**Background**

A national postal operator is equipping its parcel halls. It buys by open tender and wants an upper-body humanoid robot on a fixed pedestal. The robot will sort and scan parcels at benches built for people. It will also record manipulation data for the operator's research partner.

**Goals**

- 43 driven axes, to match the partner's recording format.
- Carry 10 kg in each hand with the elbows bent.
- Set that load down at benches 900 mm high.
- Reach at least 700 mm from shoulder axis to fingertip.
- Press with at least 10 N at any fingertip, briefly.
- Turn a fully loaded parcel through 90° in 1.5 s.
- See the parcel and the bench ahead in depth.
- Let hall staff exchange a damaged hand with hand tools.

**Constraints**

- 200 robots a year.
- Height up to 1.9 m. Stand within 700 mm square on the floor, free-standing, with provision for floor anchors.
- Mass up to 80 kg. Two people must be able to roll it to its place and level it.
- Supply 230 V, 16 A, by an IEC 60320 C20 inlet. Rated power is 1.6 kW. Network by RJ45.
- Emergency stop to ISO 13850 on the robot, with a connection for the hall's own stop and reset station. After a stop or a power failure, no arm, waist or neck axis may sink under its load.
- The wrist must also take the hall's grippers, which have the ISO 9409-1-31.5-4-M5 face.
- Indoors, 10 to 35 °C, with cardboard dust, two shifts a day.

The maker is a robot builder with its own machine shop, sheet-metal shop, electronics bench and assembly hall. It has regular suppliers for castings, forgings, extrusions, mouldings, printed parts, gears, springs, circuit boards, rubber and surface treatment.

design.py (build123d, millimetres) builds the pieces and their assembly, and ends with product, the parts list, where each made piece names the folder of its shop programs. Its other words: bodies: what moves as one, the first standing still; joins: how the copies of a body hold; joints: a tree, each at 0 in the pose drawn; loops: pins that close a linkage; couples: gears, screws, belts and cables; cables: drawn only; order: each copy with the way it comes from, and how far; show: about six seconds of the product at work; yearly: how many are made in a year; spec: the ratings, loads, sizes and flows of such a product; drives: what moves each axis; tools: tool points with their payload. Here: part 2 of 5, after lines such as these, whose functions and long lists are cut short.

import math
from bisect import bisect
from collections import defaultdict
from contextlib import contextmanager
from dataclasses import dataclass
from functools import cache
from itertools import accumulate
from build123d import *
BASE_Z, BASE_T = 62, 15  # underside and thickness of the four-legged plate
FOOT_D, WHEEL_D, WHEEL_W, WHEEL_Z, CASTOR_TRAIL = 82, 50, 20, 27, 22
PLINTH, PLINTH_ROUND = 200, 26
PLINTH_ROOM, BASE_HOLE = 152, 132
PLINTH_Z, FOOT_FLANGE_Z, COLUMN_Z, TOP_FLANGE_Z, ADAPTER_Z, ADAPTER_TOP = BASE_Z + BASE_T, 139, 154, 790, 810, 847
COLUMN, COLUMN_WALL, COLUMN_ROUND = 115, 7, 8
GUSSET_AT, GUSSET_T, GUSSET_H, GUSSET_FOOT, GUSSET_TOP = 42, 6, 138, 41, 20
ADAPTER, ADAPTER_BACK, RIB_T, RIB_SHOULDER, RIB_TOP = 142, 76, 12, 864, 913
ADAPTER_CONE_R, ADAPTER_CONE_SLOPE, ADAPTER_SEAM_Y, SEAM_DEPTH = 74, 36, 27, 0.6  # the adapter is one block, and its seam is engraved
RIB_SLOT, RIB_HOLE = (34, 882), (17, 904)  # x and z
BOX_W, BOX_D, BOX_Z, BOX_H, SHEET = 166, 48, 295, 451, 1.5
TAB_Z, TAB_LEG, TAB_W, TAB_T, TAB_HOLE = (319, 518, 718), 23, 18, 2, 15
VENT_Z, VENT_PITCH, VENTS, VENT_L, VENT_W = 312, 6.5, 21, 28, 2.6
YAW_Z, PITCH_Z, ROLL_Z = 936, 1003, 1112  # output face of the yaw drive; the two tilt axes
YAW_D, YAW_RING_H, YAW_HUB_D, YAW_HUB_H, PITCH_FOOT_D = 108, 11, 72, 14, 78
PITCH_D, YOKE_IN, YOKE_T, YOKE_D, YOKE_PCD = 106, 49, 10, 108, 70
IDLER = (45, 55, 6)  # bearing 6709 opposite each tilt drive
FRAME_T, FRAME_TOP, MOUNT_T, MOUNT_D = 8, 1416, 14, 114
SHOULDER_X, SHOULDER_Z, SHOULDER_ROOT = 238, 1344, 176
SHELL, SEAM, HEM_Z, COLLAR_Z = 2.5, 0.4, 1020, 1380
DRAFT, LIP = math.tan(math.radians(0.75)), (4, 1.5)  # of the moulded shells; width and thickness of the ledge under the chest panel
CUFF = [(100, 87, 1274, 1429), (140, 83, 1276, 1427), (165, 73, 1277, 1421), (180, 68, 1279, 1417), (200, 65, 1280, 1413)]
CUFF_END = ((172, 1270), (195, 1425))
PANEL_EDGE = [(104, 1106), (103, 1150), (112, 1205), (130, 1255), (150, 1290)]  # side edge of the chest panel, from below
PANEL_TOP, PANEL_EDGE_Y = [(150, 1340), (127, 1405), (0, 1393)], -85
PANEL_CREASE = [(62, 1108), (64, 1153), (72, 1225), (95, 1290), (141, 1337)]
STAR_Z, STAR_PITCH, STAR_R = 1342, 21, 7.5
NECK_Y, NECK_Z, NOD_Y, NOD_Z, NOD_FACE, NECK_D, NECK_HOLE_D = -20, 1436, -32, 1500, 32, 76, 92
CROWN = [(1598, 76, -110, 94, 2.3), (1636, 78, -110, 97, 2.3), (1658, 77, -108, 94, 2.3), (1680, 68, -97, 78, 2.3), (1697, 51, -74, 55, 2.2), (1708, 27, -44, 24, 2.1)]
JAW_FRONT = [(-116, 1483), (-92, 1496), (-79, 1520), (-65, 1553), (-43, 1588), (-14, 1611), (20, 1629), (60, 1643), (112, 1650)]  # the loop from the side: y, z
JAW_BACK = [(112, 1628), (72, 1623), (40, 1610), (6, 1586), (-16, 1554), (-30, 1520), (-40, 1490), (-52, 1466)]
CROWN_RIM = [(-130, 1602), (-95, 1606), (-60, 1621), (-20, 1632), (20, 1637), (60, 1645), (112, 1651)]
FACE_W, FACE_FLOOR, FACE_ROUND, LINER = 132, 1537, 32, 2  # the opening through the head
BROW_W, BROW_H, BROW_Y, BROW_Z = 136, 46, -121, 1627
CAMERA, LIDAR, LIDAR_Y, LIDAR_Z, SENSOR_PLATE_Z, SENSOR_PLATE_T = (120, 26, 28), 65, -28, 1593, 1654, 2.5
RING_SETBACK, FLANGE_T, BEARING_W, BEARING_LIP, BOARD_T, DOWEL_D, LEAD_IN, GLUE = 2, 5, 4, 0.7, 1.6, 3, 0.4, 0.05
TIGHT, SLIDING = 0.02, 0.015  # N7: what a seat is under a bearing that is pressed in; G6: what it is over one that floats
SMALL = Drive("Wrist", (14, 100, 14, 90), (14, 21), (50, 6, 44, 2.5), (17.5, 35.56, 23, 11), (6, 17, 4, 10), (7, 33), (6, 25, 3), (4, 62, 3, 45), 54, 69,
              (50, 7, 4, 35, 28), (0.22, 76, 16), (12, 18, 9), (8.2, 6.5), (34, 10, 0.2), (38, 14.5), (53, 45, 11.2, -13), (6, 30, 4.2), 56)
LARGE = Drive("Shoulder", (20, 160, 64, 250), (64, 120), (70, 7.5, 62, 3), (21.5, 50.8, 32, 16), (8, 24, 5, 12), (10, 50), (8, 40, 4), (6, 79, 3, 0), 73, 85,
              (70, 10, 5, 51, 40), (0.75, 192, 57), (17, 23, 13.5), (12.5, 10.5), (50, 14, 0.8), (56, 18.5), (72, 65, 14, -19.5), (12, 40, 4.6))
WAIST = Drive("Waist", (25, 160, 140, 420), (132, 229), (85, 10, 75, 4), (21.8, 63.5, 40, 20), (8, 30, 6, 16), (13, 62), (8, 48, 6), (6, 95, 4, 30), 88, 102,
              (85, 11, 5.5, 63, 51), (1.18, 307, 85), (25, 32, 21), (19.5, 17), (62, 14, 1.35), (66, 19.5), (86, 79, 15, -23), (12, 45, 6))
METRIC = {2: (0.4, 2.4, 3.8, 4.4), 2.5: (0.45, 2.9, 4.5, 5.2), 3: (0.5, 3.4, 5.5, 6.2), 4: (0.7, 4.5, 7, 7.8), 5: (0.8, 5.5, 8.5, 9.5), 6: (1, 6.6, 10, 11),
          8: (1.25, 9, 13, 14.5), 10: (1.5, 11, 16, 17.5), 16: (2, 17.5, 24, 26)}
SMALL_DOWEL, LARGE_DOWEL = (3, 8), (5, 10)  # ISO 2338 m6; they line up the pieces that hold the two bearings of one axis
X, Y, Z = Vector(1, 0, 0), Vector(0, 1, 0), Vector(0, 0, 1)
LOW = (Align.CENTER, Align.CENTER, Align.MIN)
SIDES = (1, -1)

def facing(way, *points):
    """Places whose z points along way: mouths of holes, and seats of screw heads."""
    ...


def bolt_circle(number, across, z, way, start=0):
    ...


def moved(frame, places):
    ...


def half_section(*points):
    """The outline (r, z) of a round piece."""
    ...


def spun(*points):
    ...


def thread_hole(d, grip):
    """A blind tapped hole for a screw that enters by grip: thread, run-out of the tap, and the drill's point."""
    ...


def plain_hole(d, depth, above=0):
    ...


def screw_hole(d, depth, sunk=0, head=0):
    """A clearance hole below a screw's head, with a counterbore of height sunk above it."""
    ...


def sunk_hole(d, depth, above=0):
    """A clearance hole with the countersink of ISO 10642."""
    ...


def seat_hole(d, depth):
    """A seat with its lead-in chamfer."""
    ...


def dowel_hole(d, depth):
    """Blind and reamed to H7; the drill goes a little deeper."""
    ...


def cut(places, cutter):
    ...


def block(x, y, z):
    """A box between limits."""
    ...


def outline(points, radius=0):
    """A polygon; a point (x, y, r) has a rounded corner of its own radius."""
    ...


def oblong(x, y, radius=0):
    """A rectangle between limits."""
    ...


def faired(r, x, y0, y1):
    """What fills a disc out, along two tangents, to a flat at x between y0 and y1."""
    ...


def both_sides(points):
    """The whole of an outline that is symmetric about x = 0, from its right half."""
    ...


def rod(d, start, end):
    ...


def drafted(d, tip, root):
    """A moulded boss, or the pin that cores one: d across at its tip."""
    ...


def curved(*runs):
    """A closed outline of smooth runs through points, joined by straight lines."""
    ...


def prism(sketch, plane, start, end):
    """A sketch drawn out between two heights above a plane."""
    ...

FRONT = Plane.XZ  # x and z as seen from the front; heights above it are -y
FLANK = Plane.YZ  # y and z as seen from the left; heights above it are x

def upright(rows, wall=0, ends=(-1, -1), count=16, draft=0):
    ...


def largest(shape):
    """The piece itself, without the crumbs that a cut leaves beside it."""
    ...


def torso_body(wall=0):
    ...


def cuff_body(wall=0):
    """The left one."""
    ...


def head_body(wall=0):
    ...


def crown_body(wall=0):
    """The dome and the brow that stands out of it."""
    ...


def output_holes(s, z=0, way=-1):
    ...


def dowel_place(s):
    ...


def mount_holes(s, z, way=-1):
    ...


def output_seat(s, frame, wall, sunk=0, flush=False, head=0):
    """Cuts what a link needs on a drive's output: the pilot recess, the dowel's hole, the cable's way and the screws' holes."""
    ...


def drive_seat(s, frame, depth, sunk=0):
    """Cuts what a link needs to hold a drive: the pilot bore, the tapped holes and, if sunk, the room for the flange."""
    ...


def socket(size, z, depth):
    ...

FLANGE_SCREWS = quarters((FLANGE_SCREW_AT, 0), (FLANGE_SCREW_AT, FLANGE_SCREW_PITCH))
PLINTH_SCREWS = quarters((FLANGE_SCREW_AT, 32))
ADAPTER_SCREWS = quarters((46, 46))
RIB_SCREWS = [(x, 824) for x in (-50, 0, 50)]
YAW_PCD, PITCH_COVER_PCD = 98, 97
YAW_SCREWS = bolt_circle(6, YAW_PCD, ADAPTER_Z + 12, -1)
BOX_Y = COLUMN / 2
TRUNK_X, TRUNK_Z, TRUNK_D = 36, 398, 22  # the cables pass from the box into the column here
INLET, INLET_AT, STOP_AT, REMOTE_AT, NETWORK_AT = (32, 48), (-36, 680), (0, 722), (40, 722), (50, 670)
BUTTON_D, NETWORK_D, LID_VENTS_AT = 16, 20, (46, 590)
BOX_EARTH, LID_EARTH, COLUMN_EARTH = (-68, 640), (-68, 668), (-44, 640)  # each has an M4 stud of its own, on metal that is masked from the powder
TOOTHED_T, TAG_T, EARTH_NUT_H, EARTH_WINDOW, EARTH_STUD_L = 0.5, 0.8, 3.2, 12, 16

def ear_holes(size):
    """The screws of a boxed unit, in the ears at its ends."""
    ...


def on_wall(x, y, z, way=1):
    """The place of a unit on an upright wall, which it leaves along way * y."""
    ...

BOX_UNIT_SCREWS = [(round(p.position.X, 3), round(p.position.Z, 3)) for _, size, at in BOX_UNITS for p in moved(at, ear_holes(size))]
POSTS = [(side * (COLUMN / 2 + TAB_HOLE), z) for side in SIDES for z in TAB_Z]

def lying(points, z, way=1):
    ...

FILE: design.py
def make_castor_stem():
    with BuildPart() as stem:
        revolve(half_section((0, BASE_Z - 7), (8, BASE_Z - 7), (8, BASE_Z - 5.6), (5, BASE_Z - 5.6), (5, BASE_Z - 3), (17, BASE_Z - 3), (17, BASE_Z), (5, BASE_Z), (5, PLINTH_Z + 14), (0, PLINTH_Z + 14)), Axis.Z)
    return stem.part


def make_castor_fork():
    top, half = BASE_Z - 3.05, WHEEL_W / 2 + 3
    with BuildPart() as fork:
        add(rod(38, (0, 0, top - 2.5), (0, 0, top)))
        cheek = outline([(16, top - 1), (-18, top - 1), (-CASTOR_TRAIL - 10, WHEEL_Z - 9, 7), (-CASTOR_TRAIL + 8, WHEEL_Z - 9, 7), (12, top - 22, 8)])
        for side in SIDES:
            add(prism(cheek, FLANK, side * (half - 2), side * half))
        add(rod(6, (-half, -CASTOR_TRAIL, WHEEL_Z), (half, -CASTOR_TRAIL, WHEEL_Z)))
        for side in SIDES:
            add(rod(11, (side * half, -CASTOR_TRAIL, WHEEL_Z), (side * (half + 3), -CASTOR_TRAIL, WHEEL_Z)))
        add(rod(10.1, (0, 0, top - 3), (0, 0, top)), mode=Mode.SUBTRACT)
    return fork.part


def make_castor_wheel():
    half, r = WHEEL_W / 2, WHEEL_D / 2
    with BuildPart() as wheel:
        revolve(half_section((3.05, -half - 0.9), (7, -half - 0.9), (8, 3 - half), (17, 3 - half), (18, -half), (r - 3, -half), (r, 3 - half), (r, half - 3), (r - 3, half), (18, half), (17, half - 3),
                             (8, half - 3), (7, half + 0.9), (3.05, half + 0.9)), Axis.Z)
    return wheel.part


def make_plinth():
    height = FOOT_FLANGE_Z - PLINTH_Z
    with BuildPart() as plinth:
        with BuildSketch():
            RectangleRounded(PLINTH, PLINTH, PLINTH_ROUND)
            RectangleRounded(PLINTH_ROOM, PLINTH_ROOM, 20, mode=Mode.SUBTRACT)
        extrude(amount=height)
        cut(lying(FLANGE_SCREWS, height), thread_hole(6, 10))
        cut(lying(PLINTH_SCREWS, 0, -1), thread_hole(8, 15))
    return plinth.part


def make_foot_flange():
    thick = COLUMN_Z - FOOT_FLANGE_Z
    with BuildPart() as flange:
        with BuildSketch():
            RectangleRounded(PLINTH, PLINTH, PLINTH_ROUND)
            Circle(45, mode=Mode.SUBTRACT)
        extrude(amount=thick)
        cut(lying(FLANGE_SCREWS, thick), screw_hole(6, thick))
    return flange.part


def column_holes():
    """Mouth, way out of the wall, diameter, and whether it is tapped."""
    return [*[((side * COLUMN / 2, BOX_Y - TAB_HOLE, z - COLUMN_Z), X * side, 4, True) for side in SIDES for z in TAB_Z],
            *[((x, BOX_Y, z - COLUMN_Z), Y, 4, True) for x, z in (*BOX_UNIT_SCREWS, COLUMN_EARTH)], ((TRUNK_X, BOX_Y, TRUNK_Z - COLUMN_Z), Y, TRUNK_D, False)]


def make_column():
    with BuildPart() as column:
        with BuildSketch():
            RectangleRounded(COLUMN, COLUMN, COLUMN_ROUND)
            RectangleRounded(COLUMN - 2 * COLUMN_WALL, COLUMN - 2 * COLUMN_WALL, COLUMN_ROUND - COLUMN_WALL, mode=Mode.SUBTRACT)
        extrude(amount=TOP_FLANGE_Z - COLUMN_Z)
        for at, way, d, _ in column_holes():
            cut(facing(way, at), plain_hole(d, COLUMN_WALL))
    return column.part


def make_gusset():
    with BuildPart() as gusset:
        extrude(outline([(0, 7), (7, 0), (GUSSET_FOOT, 0), (GUSSET_FOOT, 12), (GUSSET_TOP, GUSSET_H, 8), (0, GUSSET_H)]), GUSSET_T)
    return gusset.part


def adapter_outline():
    return outline(both_sides([(ADAPTER / 2, -ADAPTER / 2, 6), (ADAPTER / 2, ADAPTER_BACK)]))


def make_top_flange():
    thick = ADAPTER_Z - TOP_FLANGE_Z
    with BuildPart() as flange:
        extrude(adapter_outline(), thick)
        Hole(40)
        cut(lying(ADAPTER_SCREWS, thick), plain_hole(8, thick))
    return flange.part


def adapter_seams():
    """The seam runs up both sides and across the top: the way that each face looks, and the two ends on it."""
    half, y, top = ADAPTER / 2, ADAPTER_SEAM_Y, ADAPTER_TOP - ADAPTER_Z
    return [*[(X * side, Vector(side * half, y, -1), Vector(side * half, y, top + 1)) for side in SIDES], (Z, Vector(-half - 1, y, top), Vector(half + 1, y, top))]


def adapter_blank():
    height, fall = ADAPTER_TOP - ADAPTER_Z, ADAPTER / 2 * math.tan(math.radians(ADAPTER_CONE_SLOPE))
    with BuildPart() as adapter:
        extrude(adapter_outline(), height)
        rim = ADAPTER_CONE_R + ADAPTER / 2
        revolve(half_section((ADAPTER_CONE_R, height), (rim, height), (rim, height - fall)), -Axis.Z, 180, mode=Mode.SUBTRACT)  # the two front corners slope away
        cut(facing(Z, (0, 0, height)), plain_hole(WAIST.body, height))
        cut(lying(ADAPTER_SCREWS, height - 20), screw_hole(8, height, 20))
        cut(moved(Pos(0, 0, -ADAPTER_Z), YAW_SCREWS), screw_hole(4, height, 12))
        cut(facing(Y, *[(x, ADAPTER_BACK, z - ADAPTER_Z) for x, z in RIB_SCREWS]), thread_hole(6, 10))
    return adapter.part


def make_waist_adapter():
    vee = outline([(-SEAM_DEPTH, 0), (0.2, -SEAM_DEPTH - 0.2), (0.2, SEAM_DEPTH + 0.2)])
    with BuildPart() as adapter:
        add(adapter_blank())
        for way, start, end in adapter_seams():
            add(prism(vee, Plane(start, x_dir=way, z_dir=end - start), 0, (end - start).length), mode=Mode.SUBTRACT)
    return adapter.part


def make_waist_rib():
    """It stands behind the yaw drive, and takes the eye for lifting the robot."""
    half = ADAPTER / 2
    with BuildPart() as rib:
        extrude(outline(both_sides([(half, TOP_FLANGE_Z - ADAPTER_Z), (half, RIB_SHOULDER - ADAPTER_Z, 6), (22, RIB_TOP - ADAPTER_Z, 8)])), RIB_T)
        cut(lying([(x, z - ADAPTER_Z) for x, z in RIB_SCREWS], RIB_T - 6), screw_hole(6, RIB_T, 6))
        with BuildSketch():
            with Locations(*[(side * RIB_SLOT[0], RIB_SLOT[1] - ADAPTER_Z) for side in SIDES]):
                SlotOverall(22, 7, rotation=90)
            with Locations(*[(side * RIB_HOLE[0], RIB_HOLE[1] - ADAPTER_Z) for side in SIDES]):
                Circle(2.5)
        extrude(amount=RIB_T, mode=Mode.SUBTRACT)
    return rib.part


def vent_heights():
    return [VENT_Z + k * VENT_PITCH for k in range(VENTS)]


BEND_R, VENT_Y = 1.5, 24


def channel(width, depth, legs=2):
    """The section of bent sheet: a floor on y = 0 with a leg at each side."""
    half, outer = width / 2, BEND_R + SHEET
    return outline([(-half, depth), (-half, 0, outer), (half, 0, outer), (half, depth), (half - SHEET, depth), (half - SHEET, SHEET, BEND_R), (SHEET - half, SHEET, BEND_R), (SHEET - half, depth)])


def box_wall_holes():
    """In the wall that lies on the column: x, z, diameter."""
    return [*[(x, z, 4.5) for x, z in (*POSTS, *BOX_UNIT_SCREWS, BOX_EARTH)], (*COLUMN_EARTH, EARTH_WINDOW), (TRUNK_X, TRUNK_Z, TRUNK_D)]


def make_box():
    """Its origin is the middle of the wall that lies on the column."""
    middle, inset, depth = BOX_Z + BOX_H / 2, BEND_R + SHEET, BOX_D - SHEET
    with BuildPart() as box:
        add(prism(channel(BOX_W, depth), Plane.XY, inset - BOX_H / 2, BOX_H / 2 - inset))
        add(prism(channel(BOX_H, depth), Plane((0, 0, 0), x_dir=Z, z_dir=-X), inset - BOX_W / 2, BOX_W / 2 - inset))
        for x, z, d in box_wall_holes():
            cut(facing(-Y, (x, 0, z - middle)), plain_hole(d, SHEET))
        for z in vent_heights():
            add(prism(oblong((VENT_Y - VENT_L / 2, VENT_Y + VENT_L / 2), (z - middle - VENT_W / 2, z - middle + VENT_W / 2), VENT_W / 2), FLANK, -BOX_W, BOX_W), mode=Mode.SUBTRACT)
    return box.part


def make_box_lid():
    middle = BOX_Z + BOX_H / 2
    with BuildPart() as lid:
        with BuildSketch():
            RectangleRounded(BOX_W, BOX_H, 3)
            for d, places in ((METRIC[4][1], [*POSTS, LID_EARTH]), (BUTTON_D + 0.2, [STOP_AT, REMOTE_AT]), (NETWORK_D + 0.2, [NETWORK_AT])):
                with Locations(*[(-x, z - middle) for x, z in places]):
                    Circle(d / 2, mode=Mode.SUBTRACT)
            with Locations((-INLET_AT[0], INLET_AT[1] - middle)):
                Rectangle(*INLET, mode=Mode.SUBTRACT)
            with Locations((-LID_VENTS_AT[0], LID_VENTS_AT[1] - middle)), GridLocations(24, VENT_PITCH, 2, 12):
                SlotOverall(20, VENT_W, mode=Mode.SUBTRACT)
        extrude(amount=SHEET)
    return lid.part


def make_box_tab():
    with BuildPart() as tab:
        add(prism(outline([(0, TAB_LEG), (0, 0, 2 * TAB_T), (TAB_LEG, 0), (TAB_LEG, TAB_T), (TAB_T, TAB_T, TAB_T), (TAB_T, TAB_LEG)]), Plane.XY, -TAB_W / 2, TAB_W / 2))
        cut([*facing(X, (TAB_T, TAB_HOLE, 0)), *facing(Y, (TAB_HOLE, TAB_T, 0))], screw_hole(4, TAB_T))
    return tab.part


def make_mains_inlet():  # IEC 60320 C20
    with BuildPart() as inlet:
        Box(INLET[0] + 4, INLET[1] + 4, 3, align=LOW)
        add(block((0.1 - INLET[0] / 2, INLET[0] / 2 - 0.1), (0.1 - INLET[1] / 2, INLET[1] / 2 - 0.1), (-30, 0)))
        for side in SIDES:  # snaps
            add(prism(outline([(side * (INLET[0] / 2 - 1), -SHEET - 0.05), (side * (INLET[0] / 2 + 0.5), -SHEET - 0.05), (side * (INLET[0] / 2 - 1), -12)]), FRONT, -5, 5))
        add(prism(oblong((-14.5, 14.5), (-21, 1), 2), Plane.XY, -16, 3), mode=Mode.SUBTRACT)
        add(block((-10, 10), (8, 20), (3, 6)))  # rocker
    return inlet.part


def make_stop_button():
    with BuildPart() as button:
        revolve(half_section((0, -32), (7.5, -32), (7.5, -10), (8, -10), (8, 0), (10, 0), (10, 5), (6, 5), (6, 13), (15, 13), (15, 21), (10, 26), (0, 27)), Axis.Z)
    return button.part


def make_remote_socket():  # M12, A-coded, 8 poles, IEC 61076-2-101
    """It takes the lead of the operator's stop and reset station."""
    r = BUTTON_D / 2
    with BuildPart() as connector:
        revolve(half_section((0, -19), (4.2, -19), (4.2, -15), (r, -15), (r, 0), (10, 0), (10, 4), (6, 4), (6, -5), (4.2, -5), (4.2, 3), (0, 3)), Axis.Z)
    return connector.part


def make_earth_stud():
    with BuildPart() as stud:
        add(plain_hole(4, EARTH_STUD_L))
    return stud.part


def make_network_socket():  # IEC 60603-7
    r = NETWORK_D / 2
    with BuildPart() as coupler:
        revolve(half_section((0, -30), (r - 1, -30), (r - 1, -10), (r, -10), (r, 0), (r + 2.5, 0), (r + 2.5, 3), (0, 3)), Axis.Z)
        add([block((-5.95, 5.95), (-3, 3.9), (-9, 3)), block((-2, 2), (-5.7, 0), (-9, 3))], mode=Mode.SUBTRACT)
    return coupler.part


def make_grommet():
    r, wall = TRUNK_D / 2, COLUMN_WALL + SHEET
    with BuildPart() as grommet:
        revolve(half_section((r - 2, -wall), (r, -wall), (r, 0), (r + 2.5, 0), (r + 2.5, 2), (r - 2, 2)), Axis.Z)
    return grommet.part


# ================================================================ waist
YAW = Plane((0, 0, YAW_Z), x_dir=X, z_dir=-Z).location  # frames of the drives
PITCH = Plane((-YOKE_IN - 1, 0, PITCH_Z), x_dir=Z, z_dir=X).location
ROLL = Plane((0, -YOKE_IN - 1, ROLL_Z), x_dir=X, z_dir=Y).location * Rot(0, 0, 180)
YAW_RING_SEAT, YAW_SEAT, PITCH_END, ROLL_SEAT = 6, YAW_Z - WAIST.seat, YOKE_IN - 4, WAIST.seat - YOKE_IN - 1
FOOT_SCREWS = [Rot(0, 0, 15 + 30 * k) * facing(X, (PITCH_FOOT_D / 2, 0, YAW_Z + 6.5))[0] for k in range(12)]
HUB_SEAT, FOOT_SEAT = 7, YAW_HUB_H + 4  # every second screw of the yaw drive's output stands on the pitch housing's floor, and clamps it on the hub
HUB_BOLTS, FOOT_BOLTS = moved(YAW, output_holes(WAIST, -HUB_SEAT))[::2], moved(YAW, output_holes(WAIST, -FOOT_SEAT))[1::2]
PITCH_SPIGOT_D, PITCH_SPIGOT_L = 103, 2.5  # the cover's skirt is centred on it
HUB_THREADS, HUB_GRIP = [Pos(0, 0, -YAW_Z) * at * Pos(0, 0, (YAW_HUB_D - PITCH_FOOT_D) / 2) for at in FOOT_SCREWS], 5
PITCH_COVER_SCREWS = moved(PITCH, bolt_circle(3, PITCH_COVER_PCD, PITCH_END + 3 + YOKE_IN + 1, 1, 60))
ROLL_PLATE_Y, ROLL_IDLER_Y, ROLL_PLATE_H, YOKE_GRIP = (ROLL_SEAT, ROLL_SEAT + 16), (36, YOKE_IN - 1), 106, 11.5
YOKE_SCREWS = [(y, ROLL_Z + z) for y in (sum(ROLL_PLATE_Y) / 2, sum(ROLL_IDLER_Y) / 2) for z in (-41, 41)]
YOKE_DOWELS = [(y, ROLL_Z + math.copysign(32, z - ROLL_Z)) for y, z in YOKE_SCREWS]
TRUNK_SLOT, TRUNK_ROW, TRUNK_EXIT_Z = (20, 11), (15, 3.8), 953  # the trunk's four wires leave side by side at the back of the pitch housing

def yaw_housing_profile():
    r, bore, top, seat = YAW_D / 2, WAIST.body / 2, YAW_SEAT + FLANGE_T - ADAPTER_TOP, YAW_SEAT - ADAPTER_TOP
    return [(bore, 0), (r - 0.5, 0), (r, 0.5), (r, top), (WAIST.flange / 2 + 0.2, top), (WAIST.flange / 2 + 0.2, seat), (bore + LEAD_IN, seat), (bore, seat - LEAD_IN)]


def make_yaw_housing():
    with BuildPart() as housing:
        revolve(half_section(*yaw_housing_profile()), Axis.Z)
        cut(moved(Pos(0, 0, -ADAPTER_TOP) * YAW, mount_holes(WAIST, WAIST.seat)), thread_hole(4, 9))
        cut(bolt_circle(6, YAW_PCD, 0, -1), thread_hole(4, 10))
    return housing.part


def yaw_ring_profile():
    r, inner, lip = YAW_D / 2, WAIST.body / 2, WAIST.flange / 2 + 0.4
    return [(inner, 0), (r - 0.5, 0), (r, 0.5), (r, YAW_RING_H - 1.5), (r - 1.5, YAW_RING_H), (lip, YAW_RING_H), (lip, YAW_RING_SEAT), (inner, YAW_RING_SEAT)]


def make_yaw_ring():
    with BuildPart() as ring:
        revolve(half_section(*yaw_ring_profile()), Axis.Z)
        cut(mount_holes(WAIST, YAW_RING_SEAT, 1), screw_hole(4, YAW_RING_SEAT))
    return ring.part


def yaw_hub_profile():
    r, pilot, bore = YAW_HUB_D / 2 - 0.02, WAIST.ring[1] / 2, WAIST.tube[1] / 2 + 0.75
    return [(pilot, -1), (r, -1), (r, YAW_HUB_H - 0.5), (r - 0.5, YAW_HUB_H), (bore + 5, YAW_HUB_H), (bore, YAW_HUB_H - 5), (bore, 0), (pilot, 0)]


def make_yaw_hub():
    down = Pos(0, 0, -YAW_Z)
    with BuildPart() as hub:
        revolve(half_section(*yaw_hub_profile()), Axis.Z)
        cut(moved(down, HUB_BOLTS), screw_hole(6, HUB_SEAT, YAW_HUB_H))
        cut(moved(down, FOOT_BOLTS), screw_hole(6, FOOT_SEAT))
        cut(moved(down * YAW, dowel_place(WAIST)), plain_hole(DOWEL_D + 0.1, 3))
        cut(HUB_THREADS, thread_hole(4, HUB_GRIP))
    return hub.part


def lobed(d, places, boss, blend):
    """A round pocket that leaves a boss at each screw."""
    with BuildSketch() as pocket:
        Circle(d / 2)
        with Locations(*[(p.position.X, p.position.Y) for p in places]):
            Circle(boss, mode=Mode.SUBTRACT)
        fillet(pocket.vertices().filter_by(lambda v: min((Vector(v) - Vector(p.position.X, p.position.Y)).length for p in places) < boss + 0.01 and Vector(v).length > d / 2 - 0.01), blend)
    return pocket.sketch


def make_pitch_housing():
    """Its origin lies on the pitch axis, over the yaw axis."""
    here, foot = Pos(0, 0, -PITCH_Z), YAW_Z - 1 - PITCH_Z
    with BuildPart() as housing:
        add(rod(PITCH_D, (1 - YOKE_IN, 0, 0), (PITCH_END, 0, 0)))
        add(rod(PITCH_FOOT_D, (0, 0, foot), (0, 0, 0)))
        fillet(housing.edges().filter_by(GeomType.BSPLINE), 6.5)
        drive_seat(WAIST, here * PITCH, WAIST.rim, sunk=WAIST.seat)
        add(prism(lobed(PITCH_D - 6, bolt_circle(3, PITCH_COVER_PCD, 0, 1, 60), 4.4, 10.5), Plane(here * PITCH), WAIST.seat + 14, WAIST.rim + 10), mode=Mode.SUBTRACT)
        cut(facing(-Z, (0, 0, foot)), seat_hole(YAW_HUB_D, YAW_HUB_H + 1))
        cut(moved(here, FOOT_SCREWS), sunk_hole(4, 4, 1))
        cut(moved(here, FOOT_BOLTS), screw_hole(6, FOOT_SEAT - YAW_HUB_H, PITCH_D))  # they are driven from above, before the drive goes in
        cut(facing(X, (PITCH_END, 0, 0)), plain_hole(PITCH_D + 2, PITCH_SPIGOT_L).cut(plain_hole(PITCH_SPIGOT_D - 0.02, PITCH_SPIGOT_L)))
        cut([here * p * Pos(0, 0, -3) for p in PITCH_COVER_SCREWS], thread_hole(3, 7))
        add(prism(Pos(0, TRUNK_EXIT_Z - PITCH_Z) * trunk_slot(), FRONT, -60, 0), mode=Mode.SUBTRACT)
        cut(facing(-Z, (0, 0, foot)), plain_hole(20, -foot - WAIST.body / 2 - 0.5))  # the waist's bus comes down here
    return housing.part


def trunk_slot(more=0):
    x, y = (size / 2 + more for size in TRUNK_SLOT)
    return oblong((-x, x), (-y, y), 4.5 + more)


def make_trunk_bush():
    """It grips the trunk where that leaves the pitch housing."""
    x, y = (size / 2 for size in TRUNK_ROW)
    with BuildPart() as bush:
        extrude(trunk_slot(0.02), 5)
        extrude(oblong((-x, x), (-y, y), y), 5, mode=Mode.SUBTRACT)
    return bush.part


def idler_stub(start, end):
    """The hollow journal of an idler bearing, from its shoulder round to its bore. The inner ring floats on it, since the drive's crossed roller holds the axis endways."""
    seat, shoulder = (IDLER[0] - SLIDING) / 2, start + 0.5
    return [(seat + 1.3, start), (seat + 1.3, shoulder), (seat, shoulder), (seat, end - LEAD_IN), (seat - LEAD_IN, end), (seat - 2, end), (seat - 2, start)]


def pitch_cover_profile():
    r, skirt = PITCH_SPIGOT_D / 2, 0.2 - PITCH_SPIGOT_L
    return [(10, 0), (r, 0), (r, skirt + LEAD_IN), (r + LEAD_IN, skirt), (PITCH_D / 2, skirt), (PITCH_D / 2, 3), *idler_stub(3, 3 + YOKE_T), (10, 3)]


def make_pitch_cover():
    with BuildPart() as cover:
        revolve(half_section(*pitch_cover_profile()), Axis.Z)
        cut(bolt_circle(3, PITCH_COVER_PCD, 3, 1, 60), sunk_hole(3, 3))
    return cover.part


def yoke_dowels(side):
    return facing(X * -side, *[(side * YOKE_IN, y, z - PITCH_Z) for y, z in YOKE_DOWELS])


def yoke_cheek(side):
    """Its origin lies on the pitch axis."""
    rise = ROLL_Z - PITCH_Z
    with BuildSketch() as cheek:
        Circle(YOKE_D / 2)
        add(outline([(ROLL_SEAT, 0), (ROLL_IDLER_Y[1], 0), (ROLL_IDLER_Y[1], rise + ROLL_PLATE_H / 2, 6), (ROLL_SEAT, rise + ROLL_PLATE_H / 2, 6)]))
        fillet(cheek.vertices().filter_by(lambda v: 0 < v.Y < YOKE_D / 2), 12)
        add(oblong((-10, 28), (rise - 46, rise + 38), 12), mode=Mode.SUBTRACT)
    with BuildPart() as plate:
        add(prism(cheek.sketch, FLANK, side * YOKE_IN, side * (YOKE_IN + YOKE_T)))
        cut(facing(X * side, *[(side * (YOKE_IN + 4.5), y, z - PITCH_Z) for y, z in YOKE_SCREWS]), screw_hole(5, 5, 6))
        cut(yoke_dowels(side), plain_hole(LARGE_DOWEL[0], YOKE_T))
    return plate.part


def make_yoke_drive_cheek():
    with BuildPart() as cheek:
        add(yoke_cheek(-1))
        output_seat(WAIST, Pos(0, 0, -PITCH_Z) * PITCH, 4, 5, head=12)
    return cheek.part


def make_yoke_idler_cheek():
    with BuildPart() as cheek:
        add(yoke_cheek(1))
        cut(facing(-X, (YOKE_IN, 0, 0)), seat_hole(IDLER[1] - TIGHT, IDLER[2]))
        cut(facing(X, (YOKE_IN + YOKE_T, 0, 0)), plain_hole(IDLER[1] - 6, YOKE_T))
        cut(moved(Rot(0, 90, 0), bolt_circle(12, YOKE_PCD, YOKE_IN + YOKE_T, 1)), screw_hole(6, YOKE_T))
    return cheek.part


def roll_plate_holes(points, y0, y1):
    return [at for side in SIDES for at in facing(X * side, *[(side * YOKE_IN, y, z - ROLL_Z) for y, z in points if y0 < y < y1])]


def roll_plate(y0, y1):
    """Its origin lies on the roll axis."""
    with BuildPart() as plate:
        add(prism(oblong((-YOKE_IN, YOKE_IN), (-ROLL_PLATE_H / 2, ROLL_PLATE_H / 2), 3), FRONT, -y1, -y0))
        cut(roll_plate_holes(YOKE_SCREWS, y0, y1), thread_hole(5, YOKE_GRIP))
        cut(roll_plate_holes(YOKE_DOWELS, y0, y1), dowel_hole(LARGE_DOWEL[0], LARGE_DOWEL[1] / 2))
    return plate.part


def make_roll_plate():
    with BuildPart() as plate:
        add(roll_plate(*ROLL_PLATE_Y))
        drive_seat(WAIST, Pos(0, 0, -ROLL_Z) * ROLL, ROLL_PLATE_Y[1] - ROLL_SEAT)
    return plate.part


def make_roll_idler_plate():
    front, back = ROLL_IDLER_Y
    with BuildPart() as plate:
        add(roll_plate(front, back))
        with Locations(*facing(Y, (0, 0, 0))):
            add(spun(*idler_stub(back, back + 1 + IDLER[2])))
        cut(facing(-Y, (0, front, 0)), plain_hole(WAIST.body + 1, back - front - 2.5))
        cut(facing(-Y, (0, front, 0)), plain_hole(30, back - front))
    return plate.part


# ================================================================ torso frame and electronics
MOUNT_X = SHOULDER_ROOT - LARGE.seat  # outer face of each shoulder mount
MOUNT_SCREWS = [(side * (MOUNT_X - MOUNT_T / 2), SHOULDER_Z + z) for side in SIDES for z in (-11, 11)]
MOUNT_THREADS = [at for side in SIDES for at in facing(X * side, *[(side * YOKE_IN, z - SHOULDER_Z, LARGE.seat + MOUNT_T / 2) for _, z in MOUNT_SCREWS[:2]])]
MOUNT_DOWEL_Z = (-23, 23)  # two dowels in each plate take the arm's moment
MOUNT_DOWELS = [at for side in SIDES for at in facing(X * side, *[(side * YOKE_IN, z, LARGE.seat + MOUNT_T / 2) for z in MOUNT_DOWEL_Z])]
TRUNK_CLAMP_AT, TRUNK_CLAMP_EAR = (-50, 1166), 12  # below the driver's way to the chest panel's screws
CUFF_SCREWS = [(0, -50), (0, 50)]
NECK_PLATE_SCREWS = [(x, side * (YOKE_IN + FRAME_T / 2)) for x in (-34, 34) for side in SIDES]
COLLAR_SCREWS = [(-22, 38), (22, 38)]
PANEL_SCREWS = [(side * x, z) for side in SIDES for x, z in ((68, 1186), (74, 1352))]
BACK_SCREWS = [(side * x, z) for side in SIDES for x, z in ((68, 1212), (96, 1326))]
PANEL_POST, PANEL_STUD = 45, 8
COMPUTER, AI_MODULE, CONVERTER = (112, 104, 36), (104, 104, 56), (62, 90, 22)
TORSO_UNITS = {"Computer": (COMPUTER, on_wall(0, YOKE_IN + FRAME_T, 1256)), "AI module": (AI_MODULE, on_wall(0, YOKE_IN, 1270, -1)), "Converter": (CONVERTER, on_wall(0, -YOKE_IN, 1262))}
POWER_BOARD, POWER_BOARD_Z, BOARD_POST = (104, 76), 1256, 6
POWER_BOARD_HOLES = [(x * (POWER_BOARD[0] / 2 - 5), y * (POWER_BOARD[1] / 2 - 5)) for x in SIDES for y in SIDES]
BRANCH_X, BRANCH_PLUG_Y, BRANCH_BUS_Y, XT30_PITCH, XT60_PITCH = {"waist": -30, "right arm": -10, "left arm": 10, "neck": 30}, 30, 9, 5, 7.2
POWER_SOCKETS = {"motors": (-42, -10), "standby": (33, -8), "converter": (33, -24), "computer": (7, -31), "sound": (-22, -31), "speaker": (-32, -31)}
FAN, FAN_T, FAN_AT = 60, 15, (0, 76, 1128)
FAN_SCREWS = [(x * 25, FAN_AT[2] + z * 25) for x in SIDES for z in SIDES]
SPEAKER_D, SPEAKER_Y = 57, -113


def shoulder_frame(side):
    return Plane((side * SHOULDER_ROOT, 0, SHOULDER_Z), x_dir=Y * side, z_dir=X * -side).location


def frame_outline():
    edge = [(44, -40, 38), (44, 28, 20), (78, 62, 12), (78, 186, 16), (MOUNT_X, 203), (MOUNT_X, 261), (42, 274, 14), (42, FRAME_TOP - ROLL_Z)]
    with BuildSketch() as plate:
        add(outline(both_sides(edge)))
        add(oblong((-15, 15), (100, 200), 12), mode=Mode.SUBTRACT)
        add(oblong((-60, 60), (226, 258), 14), mode=Mode.SUBTRACT)
        for side in SIDES:
            add(oblong((side * 106, side * 140), (218, 248), 12), mode=Mode.SUBTRACT)
            add(oblong((side * 34, side * 66), (122, 166), 12), mode=Mode.SUBTRACT)
        add(oblong((-34, 34), (44, 72), 12), mode=Mode.SUBTRACT)
    return plate.sketch


def frame_blank(way):
    """The front (-1) or back (1) plate; its origin lies on the roll axis."""
    return prism(frame_outline(), FRONT, -way * YOKE_IN, -way * (YOKE_IN + FRAME_T))


def frame_threads(way):
    return facing(Z, *[(x, y, FRAME_TOP - ROLL_Z) for x, y in NECK_PLATE_SCREWS if y * way > 0])


def frame_dowels(way):
    return facing(Y * way, *[(x, way * (YOKE_IN + FRAME_T), SHOULDER_Z + z - ROLL_Z) for x, _ in MOUNT_SCREWS[::2] for z in MOUNT_DOWEL_Z])


def frame_plate(way):
    with BuildPart() as frame:
        add(frame_blank(way))
        outside = lambda points: facing(Y * way, *[(x, way * (YOKE_IN + FRAME_T), z - ROLL_Z) for x, z in points])
        cut(outside(MOUNT_SCREWS), sunk_hole(5, FRAME_T))
        cut(frame_dowels(way), plain_hole(LARGE_DOWEL[0], FRAME_T))
        cut(outside(PANEL_SCREWS), plain_hole(METRIC[3][1] if way < 0 else 9, FRAME_T))
        cut(outside(BACK_SCREWS if way > 0 else [(x, POWER_BOARD_Z + z) for x, z in POWER_BOARD_HOLES]), plain_hole(4 if way > 0 else 3, FRAME_T))
        ears = [p.position for size, at in TORSO_UNITS.values() if at.position.Y * way > 0 for p in moved(at, ear_holes(size))]
        cut(outside([(p.X, p.Z) for p in ears]), plain_hole(4, FRAME_T))
        cut(frame_threads(way), thread_hole(4, 8))
    return frame.part


def make_front_frame():
    with BuildPart() as frame:
        add(frame_plate(-1))
        output_seat(WAIST, Pos(0, 0, -ROLL_Z) * ROLL, FRAME_T - 1)
    return frame.part


def make_back_frame():
    with BuildPart() as frame:
        add(frame_plate(1))
        cut(facing(-Y, (0, YOKE_IN, 0)), seat_hole(IDLER[1] - TIGHT, IDLER[2]))
        cut(facing(-Y, (0, YOKE_IN, 0)), plain_hole(IDLER[1] - 4, FRAME_T))
        cut(facing(-Y, (TRUNK_CLAMP_AT[0], YOKE_IN, TRUNK_CLAMP_AT[1] + TRUNK_CLAMP_EAR - ROLL_Z)), plain_hole(4, FRAME_T))
    return frame.part


def make_trunk_clamp():
    """It holds the trunk flat on the back frame, at the upper end of its bow."""
    half, high = TRUNK_ROW[0] / 2, TRUNK_ROW[1]
    with BuildPart() as clamp:
        extrude(oblong((-5, 5), (-half - 2, TRUNK_CLAMP_EAR + 5), 2), high + 2)
        add(block((-5, 5), (-half, half), (0, high)), mode=Mode.SUBTRACT)
        cut(lying([(0, TRUNK_CLAMP_EAR)], high + 2), screw_hole(4, high + 2))
    return clamp.part


def make_shoulder_mount():
    """In the frame of its drive."""
    with BuildPart() as mount:
        with Locations((0, 0, LARGE.seat)):
            Cylinder(MOUNT_D / 2, MOUNT_T, align=LOW)
            Box(2 * YOKE_IN, MOUNT_D + 1, MOUNT_T, align=LOW, mode=Mode.INTERSECT)
        drive_seat(LARGE, Location(), MOUNT_T)
        cut(MOUNT_THREADS, thread_hole(5, 8))
        cut(MOUNT_DOWELS, dowel_hole(LARGE_DOWEL[0], LARGE_DOWEL[1] / 2))
        cut(lying(CUFF_SCREWS, LARGE.seat, -1), thread_hole(3, 6))
    return mount.part


NECK = Plane((0, NECK_Y, NECK_Z), x_dir=-X, z_dir=-Z).location


def make_neck_plate():
    with BuildPart() as plate:
        extrude(oblong((-42, 42), (-YOKE_IN - FRAME_T, YOKE_IN + FRAME_T), 4), FRAME_T)
        drive_seat(SMALL, Pos(0, 0, -FRAME_TOP) * NECK, FRAME_T)
        cut(lying(NECK_PLATE_SCREWS, FRAME_T), sunk_hole(4, FRAME_T))
        cut(lying(COLLAR_SCREWS, FRAME_T), plain_hole(3, FRAME_T))
    return plate.part


def make_power_board():
    with BuildPart() as board:
        with BuildSketch():
            RectangleRounded(*POWER_BOARD, 3)
        extrude(amount=BOARD_T)
        cut(lying(POWER_BOARD_HOLES, BOARD_T), plain_hole(3.2, BOARD_T))
    return board.part


def make_fan():
    with BuildPart() as fan:
        with BuildSketch():
            RectangleRounded(FAN, FAN, 4)
            Circle(FAN / 2 - 1.5, mode=Mode.SUBTRACT)
            Circle(13)
            with PolarLocations(20, 7):
                Rectangle(19, 3, rotation=20)
            with GridLocations(50, 50, 2, 2):
                Circle(2.1, mode=Mode.SUBTRACT)
        extrude(amount=FAN_T)
    return fan.part


def make_panel_standoff():
    with BuildPart() as standoff:
        add([socket(5.5, PANEL_POST, PANEL_POST), rod(3, (0, 0, 0), (0, 0, -PANEL_STUD))])
        cut(lying([(0, 0)], PANEL_POST), plain_hole(3, 8))
    return standoff.part


def make_speaker():
    with BuildPart() as speaker:
        revolve(half_section((0, -3), (SPEAKER_D / 2 - 3, -0.5), (SPEAKER_D / 2 - 3, 0), (SPEAKER_D / 2, 0), (SPEAKER_D / 2, -3), (16, -9), (16, -17), (0, -17)), Axis.Z)
    return speaker.part


# ================================================================ torso shells
@cache
def torso_skin():
    """The whole wall, with its two arm holes."""
    hole = cuff_body(SHELL)
    return largest(torso_body().cut(torso_body(SHELL)).cut(hole).cut(hole.mirror(Plane.YZ)))


def panel_window(grow, draft=DRAFT):
    """What the chest panel takes of the front, seen from there. It widens forward by the draft."""
    def seen_at(y):
        more, ((x0, z0), (x1, z1), (_, z2)) = grow - draft * (y - PANEL_EDGE_Y), PANEL_TOP
        low, top = [(x + more, z - more * (k == 0)) for k, (x, z) in enumerate(PANEL_EDGE)], [(x1 + more, z1 + more), (0, z2 + more), (-x1 - more, z1 + more)]
        return FRONT.offset(-y) * curved(low, [(x0 + more, z0)], top, [(-x0 - more, z0)], [(-x, z) for x, z in low[::-1]]).outer_wire()

    return Solid.make_loft([seen_at(-20), seen_at(-200)], ruled=True)


def creases(more=0):
    """Two shallow grooves down the chest panel."""
    half, (first, *middle, last) = 1.5 + more, PANEL_CREASE
    line = [(first[0], first[1] - 5 * more), *middle, (last[0] + 5 * more, last[1] + 5 * more)]
    strips = [curved([(side * (x - half), z + 0.5) for x, z in line], [(side * (x + half), z - 0.5) for x, z in line[::-1]]) for side in SIDES]
    return [largest(prism(strip, FRONT, 40, 150).cut(torso_body(0.7 + more))) for strip in strips]


def between_hem_and_collar(way, gap):
    """The room of the front (-1) or back (1) shell. Its edges have draft toward the core."""
    lean = DRAFT * 150
    return prism(outline([(way * SEAM / 2, HEM_Z + 1), (way * 150, HEM_Z + 1 - lean), (way * 150, COLLAR_Z - gap + lean), (way * SEAM / 2, COLLAR_Z - gap)]), FLANK, -200, 200)


def above_collar_seam(lift=0):
    low, lean = COLLAR_Z + lift, DRAFT * 150
    return prism(outline([(-150, low + lean), (0, low), (150, low + lean), (150, 1500), (-150, 1500)]), FLANK, -200, 200)


def panel_pocket(more=0):
    return panel_window(SEAM + more).cut(torso_body(SHELL + 0.1 + more))


def back_wells(more=0):
    return [drafted(8.6 + 2 * more, (x, YOKE_IN + FRAME_T + 3 - more, z), (x, 150, z)) for x, z in BACK_SCREWS]


def collar_wells(more=0):
    return [drafted(6.6 + 2 * more, (x, y, FRAME_TOP + FRAME_T + 3 - more), (x, y, 1480)) for x, y in COLLAR_SCREWS]


def shell_posts(posts):
    """Bosses that end inside the wall."""
    return [largest(post & torso_body(SHELL / 2)) for post in posts]


def star(x, z):
    r, waist = STAR_R, STAR_R * 0.34
    tips = [Vector(r, 0).rotate(Axis.Z, 90 * k) for k in range(5)]
    edges = [Edge.make_three_point_arc(a, (a + b).normalized() * waist * math.sqrt(2), b) for a, b in zip(tips, tips[1:])]
    return prism(Pos(x, z) * Face(Wire(edges)), FRONT, 100, 150)


def make_chest_panel():
    stars = [(STAR_PITCH * (i - 1.5), STAR_Z + STAR_PITCH * (k - 1.5) * 0.95) for i in range(4) for k in range(4) if i in (1, 2) or k in (1, 2)]
    seat = -YOKE_IN - FRAME_T - PANEL_POST
    with BuildPart() as panel:
        add(largest(torso_skin() & panel_window(0)))
        add(creases(), mode=Mode.SUBTRACT)
        studs = [p.position for p in moved(on_wall(0, SPEAKER_Y, STAR_Z), bolt_circle(4, SPEAKER_D - 3, 0, 1, 45))]
        add(shell_posts([*[drafted(6.5, (x, seat, z), (x, -150, z)) for x, z in PANEL_SCREWS], *[drafted(3, p, p - Y * 30) for p in studs]]))
        cut(facing(Y, *[(x, seat, z) for x, z in PANEL_SCREWS]), plain_hole(2.5, 13))
        add([star(x, z) for x, z in stars], mode=Mode.SUBTRACT)
    return panel.part


def make_front_shell():
    ledge = (panel_window(LIP[0]) & block((-200, 200), (-200, 0), (1000, CUFF[0][2] - 5)) & torso_body(SHELL / 2)).cut(torso_body(SHELL + LIP[1]))
    with BuildPart() as shell:
        add([*(torso_skin() & between_hem_and_collar(-1, SEAM)).solids(), largest(ledge)])
        add(panel_pocket(), mode=Mode.SUBTRACT)
        add(panel_window(-LIP[0], -DRAFT), mode=Mode.SUBTRACT)
    return largest(shell.part)


def make_back_shell():
    frame = YOKE_IN + FRAME_T
    with BuildPart() as shell:
        add(largest(torso_skin() & between_hem_and_collar(1, SEAM)))
        add(shell_posts([*[drafted(12.6, (x, frame, z), (x, 150, z)) for x, z in BACK_SCREWS], *[drafted(7, (x, FAN_AT[1] + FAN_T, z), (x, 150, z)) for x, z in FAN_SCREWS]]))
        add(back_wells(), mode=Mode.SUBTRACT)
        cut(facing(Y, *[(x, frame + 3, z) for x, z in BACK_SCREWS]), screw_hole(4, 3))
        cut(facing(-Y, *[(x, FAN_AT[1] + FAN_T, z) for x, z in FAN_SCREWS]), plain_hole(2.7, 9.5))
        slots = [(FAN_AT[2] + 7 * k, 19) for k in range(-3, 4)] + [(1336 + 7 * k, 45) for k in range(5)]
        add([prism(oblong((-half, half), (z - 1.6, z + 1.6), 1.6), FRONT, -80, -130) for z, half in slots], mode=Mode.SUBTRACT)
    return shell.part


def make_collar():
    seat = FRAME_TOP + FRAME_T
    with BuildPart() as collar:
        add(largest((torso_skin() & above_collar_seam()).cut(panel_window(SEAM))))
        add(shell_posts([drafted(10.6, (x, y, seat), (x, y, 1470)) for x, y in COLLAR_SCREWS]))
        add(collar_wells(), mode=Mode.SUBTRACT)
        cut(lying(COLLAR_SCREWS, seat + 3), screw_hole(3, 3))
        add(prism(oblong((-NECK_HOLE_D / 2, NECK_HOLE_D / 2), (NECK_Y - 45, NECK_Y + 49), 44), Plane.XY, seat + 3, 1470), mode=Mode.SUBTRACT)
    return collar.part


CUFF_DISH, CUFF_EDGE, CUFF_GATE = MOUNT_X + 7, 1.3, 85.5


def beyond_cuff(back=0):
    (x0, z0), (x1, z1) = CUFF_END
    return prism(outline([(x0 - back, z0), (x1 - back, z1), (x1, z1 + 20), (260, z1 + 20), (260, z0)]), FRONT, -100, 100)


def make_cuff_dish():
    """The floor of the cuff, by which it is screwed to the shoulder mount."""
    with BuildPart() as dish:
        add(largest(block((CUFF_DISH, CUFF_DISH + SHELL), (-90, 90), (1250, 1450)) & cuff_body(SHELL + GLUE)))
        add([rod(10, (MOUNT_X, y, SHOULDER_Z + z), (CUFF_DISH, y, SHOULDER_Z + z)) for y, z in CUFF_SCREWS])
        cut(facing(X, (SHOULDER_ROOT, 0, SHOULDER_Z)), plain_hole(LARGE.flange + 3, LARGE.seat))
        cut(facing(X, *[(MOUNT_X + 4, y, SHOULDER_Z + z) for y, z in CUFF_SCREWS]), screw_hole(3, 4, 8))
    return dish.part


@cache
def behind_cuff(ahead=0):
    """What lies behind the cuff's inner edge, which is blunt where it would run out on the torso."""
    rim = max(Wire.combine(cuff_body().shell().intersect(torso_body(-SEAM - CUFF_EDGE).shell()).edges(), 0.01), key=lambda wire: wire.length)
    line = Edge.make_spline([rim @ (k / 60) + (ahead, 0, -SHOULDER_Z) for k in range(60)], periodic=True)
    inner, outer = (line.transform_geometry(Matrix([[1, 0, 0, 0], [0, k, 0, 0], [0, 0, k, SHOULDER_Z]])) for k in (0.5, 2))
    return Solid.extrude(Face.make_surface_from_curves(inner, outer), (-90, 0, 0))


def make_left_cuff():
    with BuildPart() as cuff:
        add(largest(cuff_body().cut(cuff_body(SHELL)).cut(torso_body(-SEAM)).cut(behind_cuff())))
        add(beyond_cuff(), mode=Mode.SUBTRACT)
        add(block((90, 200), (CUFF_GATE, 100), (1250, 1450)), mode=Mode.SUBTRACT)  # a land for the gate
    return cuff.part


def make_right_cuff():
    with BuildPart() as cuff:
        add(mirror(make_left_cuff(), Plane.YZ, mode=Mode.PRIVATE))
    return cuff.part


# ================================================================ neck and head
NOD = Plane((NOD_FACE, NOD_Y, NOD_Z), x_dir=Z, z_dir=-X).location
NOD_SEAT, HEAD_FOOT_Y, HEAD_FOOT_Z, HEAD_FOOT_HALF = NOD_FACE - SMALL.seat, (-77, -67), (1483, 1497), 30
HEAD_BRACKET_T, NECK_PLUG, NECK_PLUG_AT, NECK_PLUG_PITCH = 8, (12, 9), (2, 3.5), 5  # the leads of camera and lidar part here, behind the nod drive
NECK_SOCKET_Z, NECK_PLUG_Z = (1492, 1512), (1504, 1524)
NECK_SOCKET_SCREW = facing(X, (NOD_SEAT, NECK_PLUG_AT[1], NOD_Z))[0]
JAW_SCREW, LINER_SCREW = (sum(HEAD_FOOT_Y) / 2, sum(HEAD_FOOT_Z) / 2), (75.5, -28, 1568)
ROOF, ROOF_SEAT = [(44, 1639), (70, 1633), (100, 1626)], 1637  # the back of the opening through the head is roofed: y and z of its underside
ROOF_T, SPINE_T, SPINE_GAP = 7, 11, 0.5  # the roof and the loop's thick back edge carry the crown
SPINE = [(-79, 1460), (-79, 1500), (-70, 1522), (-48, 1526), (-29, 1554), (-6, 1592), (34, 1620), (62, 1635), (112, 1640)]  # that edge's front from the side: y, z
LINER_END = 8
ROOF_SCREWS = [(-34, 64), (0, 78), (34, 64)]
ROOF_HOLE, VISOR_VENTS, VISOR_VENT_X = (60.5, 46), range(1, 18, 4), (36, 52)
CROWN_SCREWS = [(-48, -48), (48, -48), (-46, 30), (46, 30)]
VISOR_SCREWS = [(-52, -8), (52, -8)]
LIDAR_SCREWS = [(x * 24, LIDAR_Y + y * 18) for x in SIDES for y in SIDES]
CAMERA_SCREWS = [(-22.5, BROW_Y + CAMERA[1] + 6), (22.5, BROW_Y + CAMERA[1] + 6)]  # 2 x M3, 45 apart
CAMERA_LUG_Z, LENS_D, CAMERA_WINDOW = BROW_Z + 6, 12, (-54, 38)
LENSES = facing(-Y, *[(x, BROW_Y + 1, BROW_Z) for x in (-46, -8, 12, 46)])


def make_neck_bracket():
    """A cup on the neck drive's output, with an ear for the nod drive."""
    here, nod, rise, ear = Pos(0, -NECK_Y, -NECK_Z), NOD_Y - NECK_Y, NOD_Z - NECK_Z, NOD_FACE - 1
    with BuildSketch() as side:
        add(outline([(-13, -1), (19, -1), (19, 41), (nod + 18, rise + 7.5), (nod - 16, rise - 11), (-13, 33, 8.5)]))
        with Locations((nod, rise)):
            Circle(19.5)
    with BuildPart() as bracket:
        add([rod(NECK_D, (0, 0, -1), (0, 0, 41)), prism(faired(NECK_D / 2, ear + 7, -13, 19), Plane.XY, -1, 41)])
        add([rod(77, (-50, nod, rise), (50, nod, rise)), prism(outline([(-45, -2), (-36, -2), (-2, 22, 8.5), (4, 50), (-45, 50)]), FLANK, -50, 50)], mode=Mode.SUBTRACT)  # the chin comes down here
        add(prism(side.sketch, FLANK, ear, ear + 7))
        cut(lying([(0, 0)], 6), plain_hole(2 * ear - 2, 0, 60))
        output_seat(SMALL, here * NECK, 6)
        output_seat(SMALL, here * NOD, 6, flush=True)
    return bracket.part

def make_head_bracket():
    """Its origin lies on the nod axis."""
    (y0, y1), (z0, z1) = [y - NOD_Y for y in HEAD_FOOT_Y], [z - NOD_Z for z in HEAD_FOOT_Z]
    with BuildPart() as bracket:
        tab = [(30, -5, 3.5), (40, -5, 3), (40, 5, 3), (30, 5, 3.5)]
        add(prism(outline([(30, -30, 13), *tab, (30, 30, 13), (-30, 30, 13), (-30, z1, 3.5), (y0, z1), (y0, z0), (-30, z0, 3.5), (-30, -30, 9)]), FLANK, NOD_SEAT - HEAD_BRACKET_T, NOD_SEAT))
        add(block((-HEAD_FOOT_HALF, HEAD_FOOT_HALF), (y0, y1), (z0, z1)))
        drive_seat(SMALL, Pos(0, -NOD_Y, -NOD_Z) * NOD, HEAD_BRACKET_T)
        cut([Pos(0, -NOD_Y, -NOD_Z) * NECK_SOCKET_SCREW], screw_hole(3, HEAD_BRACKET_T))
        for side in SIDES:
            cut(facing(X * side, (side * HEAD_FOOT_HALF, (y0 + y1) / 2, (z0 + z1) / 2)), thread_hole(4, 8))
    return bracket.part


def neck_plug_body(inset, span):
    """One corner is broken, and keys the plug."""
    x, y = (size / 2 - inset for size in NECK_PLUG)
    return prism(Pos(NECK_PLUG_AT) * outline([(-x, -y, 2), (x, -y, 2), (x, y, 2), (2.5 - x, y), (-x, y - 2.5)]), Plane.XY, *span)


def make_neck_socket():
    x, y = NECK_PLUG_AT
    with BuildPart() as housing:
        add([neck_plug_body(0, NECK_SOCKET_Z), block((x, NOD_SEAT - HEAD_BRACKET_T), (y - 3.5, y + 3.5), (NOD_Z - 4, NOD_Z + 4))])
        add(neck_plug_body(1, NECK_PLUG_Z), mode=Mode.SUBTRACT)
        cut([NECK_SOCKET_SCREW], plain_hole(3, HEAD_BRACKET_T + 5))
    return housing.part


def make_neck_plug():
    with BuildPart() as plug:
        add([neck_plug_body(0.99, NECK_PLUG_Z), neck_plug_body(0, (NECK_SOCKET_Z[1], NECK_PLUG_Z[1]))])
    return plug.part


LIES = {"Jaw": Rot(-46, 0, 0), "Liner": Rot(-63, 0, 0), "Crown": Rot(-13, 0, 0), "Visor": Rot(-15, 0, 0)}  # each is drawn as it lies in the powder bed


def laid_flat(name, part):
    with BuildPart() as flat:
        add(LIES[name] * Pos(0, -NOD_Y, -NOD_Z) * part)
    return flat.part


def on_head(name):
    return Pos(0, NOD_Y, NOD_Z) * LIES[name].inverse()


def jaw_band(inset=0):
    """The loop as seen from the side."""
    front, back = [(y + 0.9 * inset, z - 0.6 * inset) for y, z in JAW_FRONT], [(y - 0.9 * inset, z + 0.5 * inset) for y, z in JAW_BACK]
    return prism(curved(front, back, [(JAW_FRONT[0][0], JAW_BACK[-1][1])]), FLANK, -100, 100)


def face_opening(grow=0):
    half, floor = FACE_W / 2 + grow, FACE_FLOOR - grow
    return prism(outline([(-half, floor, FACE_ROUND + grow), (half, floor, FACE_ROUND + grow), (half, 1700), (-half, 1700)]), FRONT, -120, 130)


def nod_room():
    """What the neck drive and its brackets take out of jaw and liner."""
    return prism(outline([(NOD_Y - 34, 1460), (NOD_Y - 34, NOD_Z + 33, 12), (60, NOD_Z + 33), (60, 1460)]), FLANK, -40, 40)


def over_roof(lift, *top):
    return prism(curved([(y, z + lift) for y, z in ROOF], *top), FLANK, -80, 80)


def spine_room(gap=0):
    """What the loop's back edge takes, outside the liner."""
    behind = prism(outline([*[(y - gap, z + gap) for y, z in SPINE], (SPINE[-1][0], SPINE[0][1])]), FLANK, -100, 100)
    return behind.cut(head_body(SPINE_T + gap)).cut(face_opening(LINER + SPINE_GAP - gap) & block((-90, 90), (-130, LINER_END + SPINE_GAP), (1460, 1660)))


def make_jaw():
    (y0, y1), (z0, z1) = HEAD_FOOT_Y, HEAD_FOOT_Z
    above_loop = block((-90, 90), (30, 110), (1630, 1655)).cut(jaw_band(0.5))
    with BuildPart() as jaw:
        add(largest(head_body().cut(head_body(SHELL)) & jaw_band()))
        add(largest(block((-60, 60), (y0 - 4, y1 + 1), (1471, z1 + 3)) & head_body(SHELL / 2)))
        add(largest(spine_room() & head_body(SHELL / 2) & jaw_band()))
        roof = over_roof(0, [(y, z + ROOF_T) for y, z in ROOF[::-1]]) & head_body(SHELL / 2)
        add(largest(roof.cut(above_loop.cut(head_body(2 * SHELL)))))  # where it rises over the loop, it stands clear of the crown
        add([rod(10, (x, y, 1620), (x, y, SENSOR_PLATE_Z)) & over_roof(1, [(120, 1660)], [(0, 1660)]) for x, y in ROOF_SCREWS])
        add([rod(6, (side * ROOF_HOLE[0], ROOF_HOLE[1], 1630), (side * ROOF_HOLE[0], ROOF_HOLE[1], 1650)) for side in SIDES], mode=Mode.SUBTRACT)  # leads of camera and lidar
        add([nod_room(), block((-HEAD_FOOT_HALF, HEAD_FOOT_HALF), (y0, y1 + 5), (z0 - 0.1, z1 + 0.1))], mode=Mode.SUBTRACT)
        cut(lying(ROOF_SCREWS, ROOF_SEAT, -1), screw_hole(3, 20, 12))
        for side in SIDES:
            cut(facing(X * side, (side * (HEAD_FOOT_HALF + 4), *JAW_SCREW)), screw_hole(4, 4, 20, 8))
            cut(facing(X * side, (side * LINER_SCREW[0], *LINER_SCREW[1:])), screw_hole(2, 2.5, 6, 4.8))
    return laid_flat("Jaw", jaw.part)


def make_liner():
    x, y, z = LINER_SCREW
    with BuildPart() as liner:
        filling = largest((head_body(SHELL + 0.2) & jaw_band() & block((-90, 90), (-130, LINER_END), (1489, 1618))).cut(face_opening()))
        hollow = jaw_band(LINER).cut(face_opening(LINER), *[rod(8, (side * 60, y, z), (side * 90, y, z)) for side in SIDES])
        below = [block((-70, 70), (HEAD_FOOT_Y[0] - 5, 0), (1470, HEAD_FOOT_Z[1] + 4)), block((-70, 70), (HEAD_FOOT_Y[1], 0), (1470, NOD_Z + 13))]
        add(largest(filling.cut(hollow).cut(spine_room(SPINE_GAP)).cut(nod_room()).cut(*below)))
        for side in SIDES:
            cut(facing(X * side, (side * x, y, z)), plain_hole(1.7, 7.5))
    return laid_flat("Liner", liner.part)


def above_rim(lift=0, top=1730):
    return prism(curved([(y, z + lift) for y, z in CROWN_RIM], [(CROWN_RIM[-1][0], top)], [(CROWN_RIM[0][0], top)]), FLANK, -100, 100)


def camera_outline(play=0):
    return Pos(0, BROW_Z) * oblong((-CAMERA[0] / 2 - play, CAMERA[0] / 2 + play), (-CAMERA[2] / 2 - play, CAMERA[2] / 2 + play), CAMERA[2] / 2 + play)


def make_crown():
    plate = SENSOR_PLATE_Z + SENSOR_PLATE_T
    with BuildPart() as crown:
        add(largest(crown_body().cut(crown_body(SHELL)) & above_rim()))
        posts = [*[rod(9, (x, y, plate), (x, y, 1720)) for x, y in CROWN_SCREWS], *[rod(9, (x, y, CAMERA_LUG_Z), (x, y, 1720)) for x, y in CAMERA_SCREWS]]
        add([largest(post & crown_body(SHELL / 2)) for post in posts])
        cut([*lying(CROWN_SCREWS, plate, -1), *lying(CAMERA_SCREWS, CAMERA_LUG_Z, -1)], plain_hole(2.3, 9))
        add(prism(camera_outline(0.3), FRONT, -BROW_Y - CAMERA[1] - 0.5, 130), mode=Mode.SUBTRACT)
    return laid_flat("Crown", crown.part)


def make_visor():
    """It closes the crown from below, round the lidar."""
    half = LIDAR / 2 + 0.8
    with BuildPart() as visor:
        sheet = above_rim(0.3).cut(above_rim(0.3 + LINER, 1740)) & block((-90, 90), (-96, ROOF[0][0] - 1), (1590, 1660))
        add(largest(sheet & upright(CROWN, SHELL + 0.9, (-1, 1), 14)))
        add([largest(rod(10, (x, y, 1620), (x, y, SENSOR_PLATE_Z)) & above_rim(1)) for x, y in VISOR_SCREWS])
        add(prism(oblong((-half, half), (LIDAR_Y - half, LIDAR_Y + half), 6), Plane.XY, 1590, 1660), mode=Mode.SUBTRACT)
        add([prism(oblong([side * x for x in VISOR_VENT_X], (y - 1, y + 1), 1), Plane.XY, 1620, 1650) for side in SIDES for y in VISOR_VENTS], mode=Mode.SUBTRACT)
        cut(lying(VISOR_SCREWS, SENSOR_PLATE_Z - 5, -1), screw_hole(3, 5, 30))
    return laid_flat("Visor", visor.part)


def make_sensor_plate():
    with BuildPart() as plate:
        extrude(outline(both_sides([(56, -60, 8), (60, 20, 20), (40, 72, 12), (12, 84, 10)])), SENSOR_PLATE_T)
        add(prism(oblong((-26, 26), (14, 54), 8), Plane.XY, 0, SENSOR_PLATE_T), mode=Mode.SUBTRACT)
        cut(lying([*CROWN_SCREWS, *LIDAR_SCREWS], SENSOR_PLATE_T), screw_hole(3, SENSOR_PLATE_T))
        cut(lying([*ROOF_SCREWS, *VISOR_SCREWS], SENSOR_PLATE_T), plain_hole(3, SENSOR_PLATE_T))
    return plate.part


def make_camera():
    with BuildPart() as camera:
        add(prism(camera_outline(), FRONT, -BROW_Y - CAMERA[1], -BROW_Y + 1))
        add(prism(camera_outline(-3), FRONT, -BROW_Y, 130), mode=Mode.SUBTRACT)
        add([block((x - 5, x + 5), (y - 7, y + 5), (CAMERA_LUG_Z - 3, CAMERA_LUG_Z)) for x, y in CAMERA_SCREWS])
        cut(lying(CAMERA_SCREWS, CAMERA_LUG_Z), screw_hole(3, 3))
        cut(LENSES, plain_hole(LENS_D, 0, 1))
    return camera.part


def make_camera_window():
    with BuildPart() as window:
        add(prism(Pos(0, BROW_Z) * oblong(CAMERA_WINDOW, (-8, 8), 8), FRONT, -BROW_Y, 0.4 - BROW_Y))
        cut(LENSES, plain_hole(LENS_D, 0, 2))
    return window.part


def make_camera_lens():
    with BuildPart() as lens:
        revolve(half_section((0, 0), (LENS_D / 2, 0), (LENS_D / 2, 0.8), (LENS_D / 2 - 2, 1.3), (0, 1.5)), Axis.Z)
    return lens.part
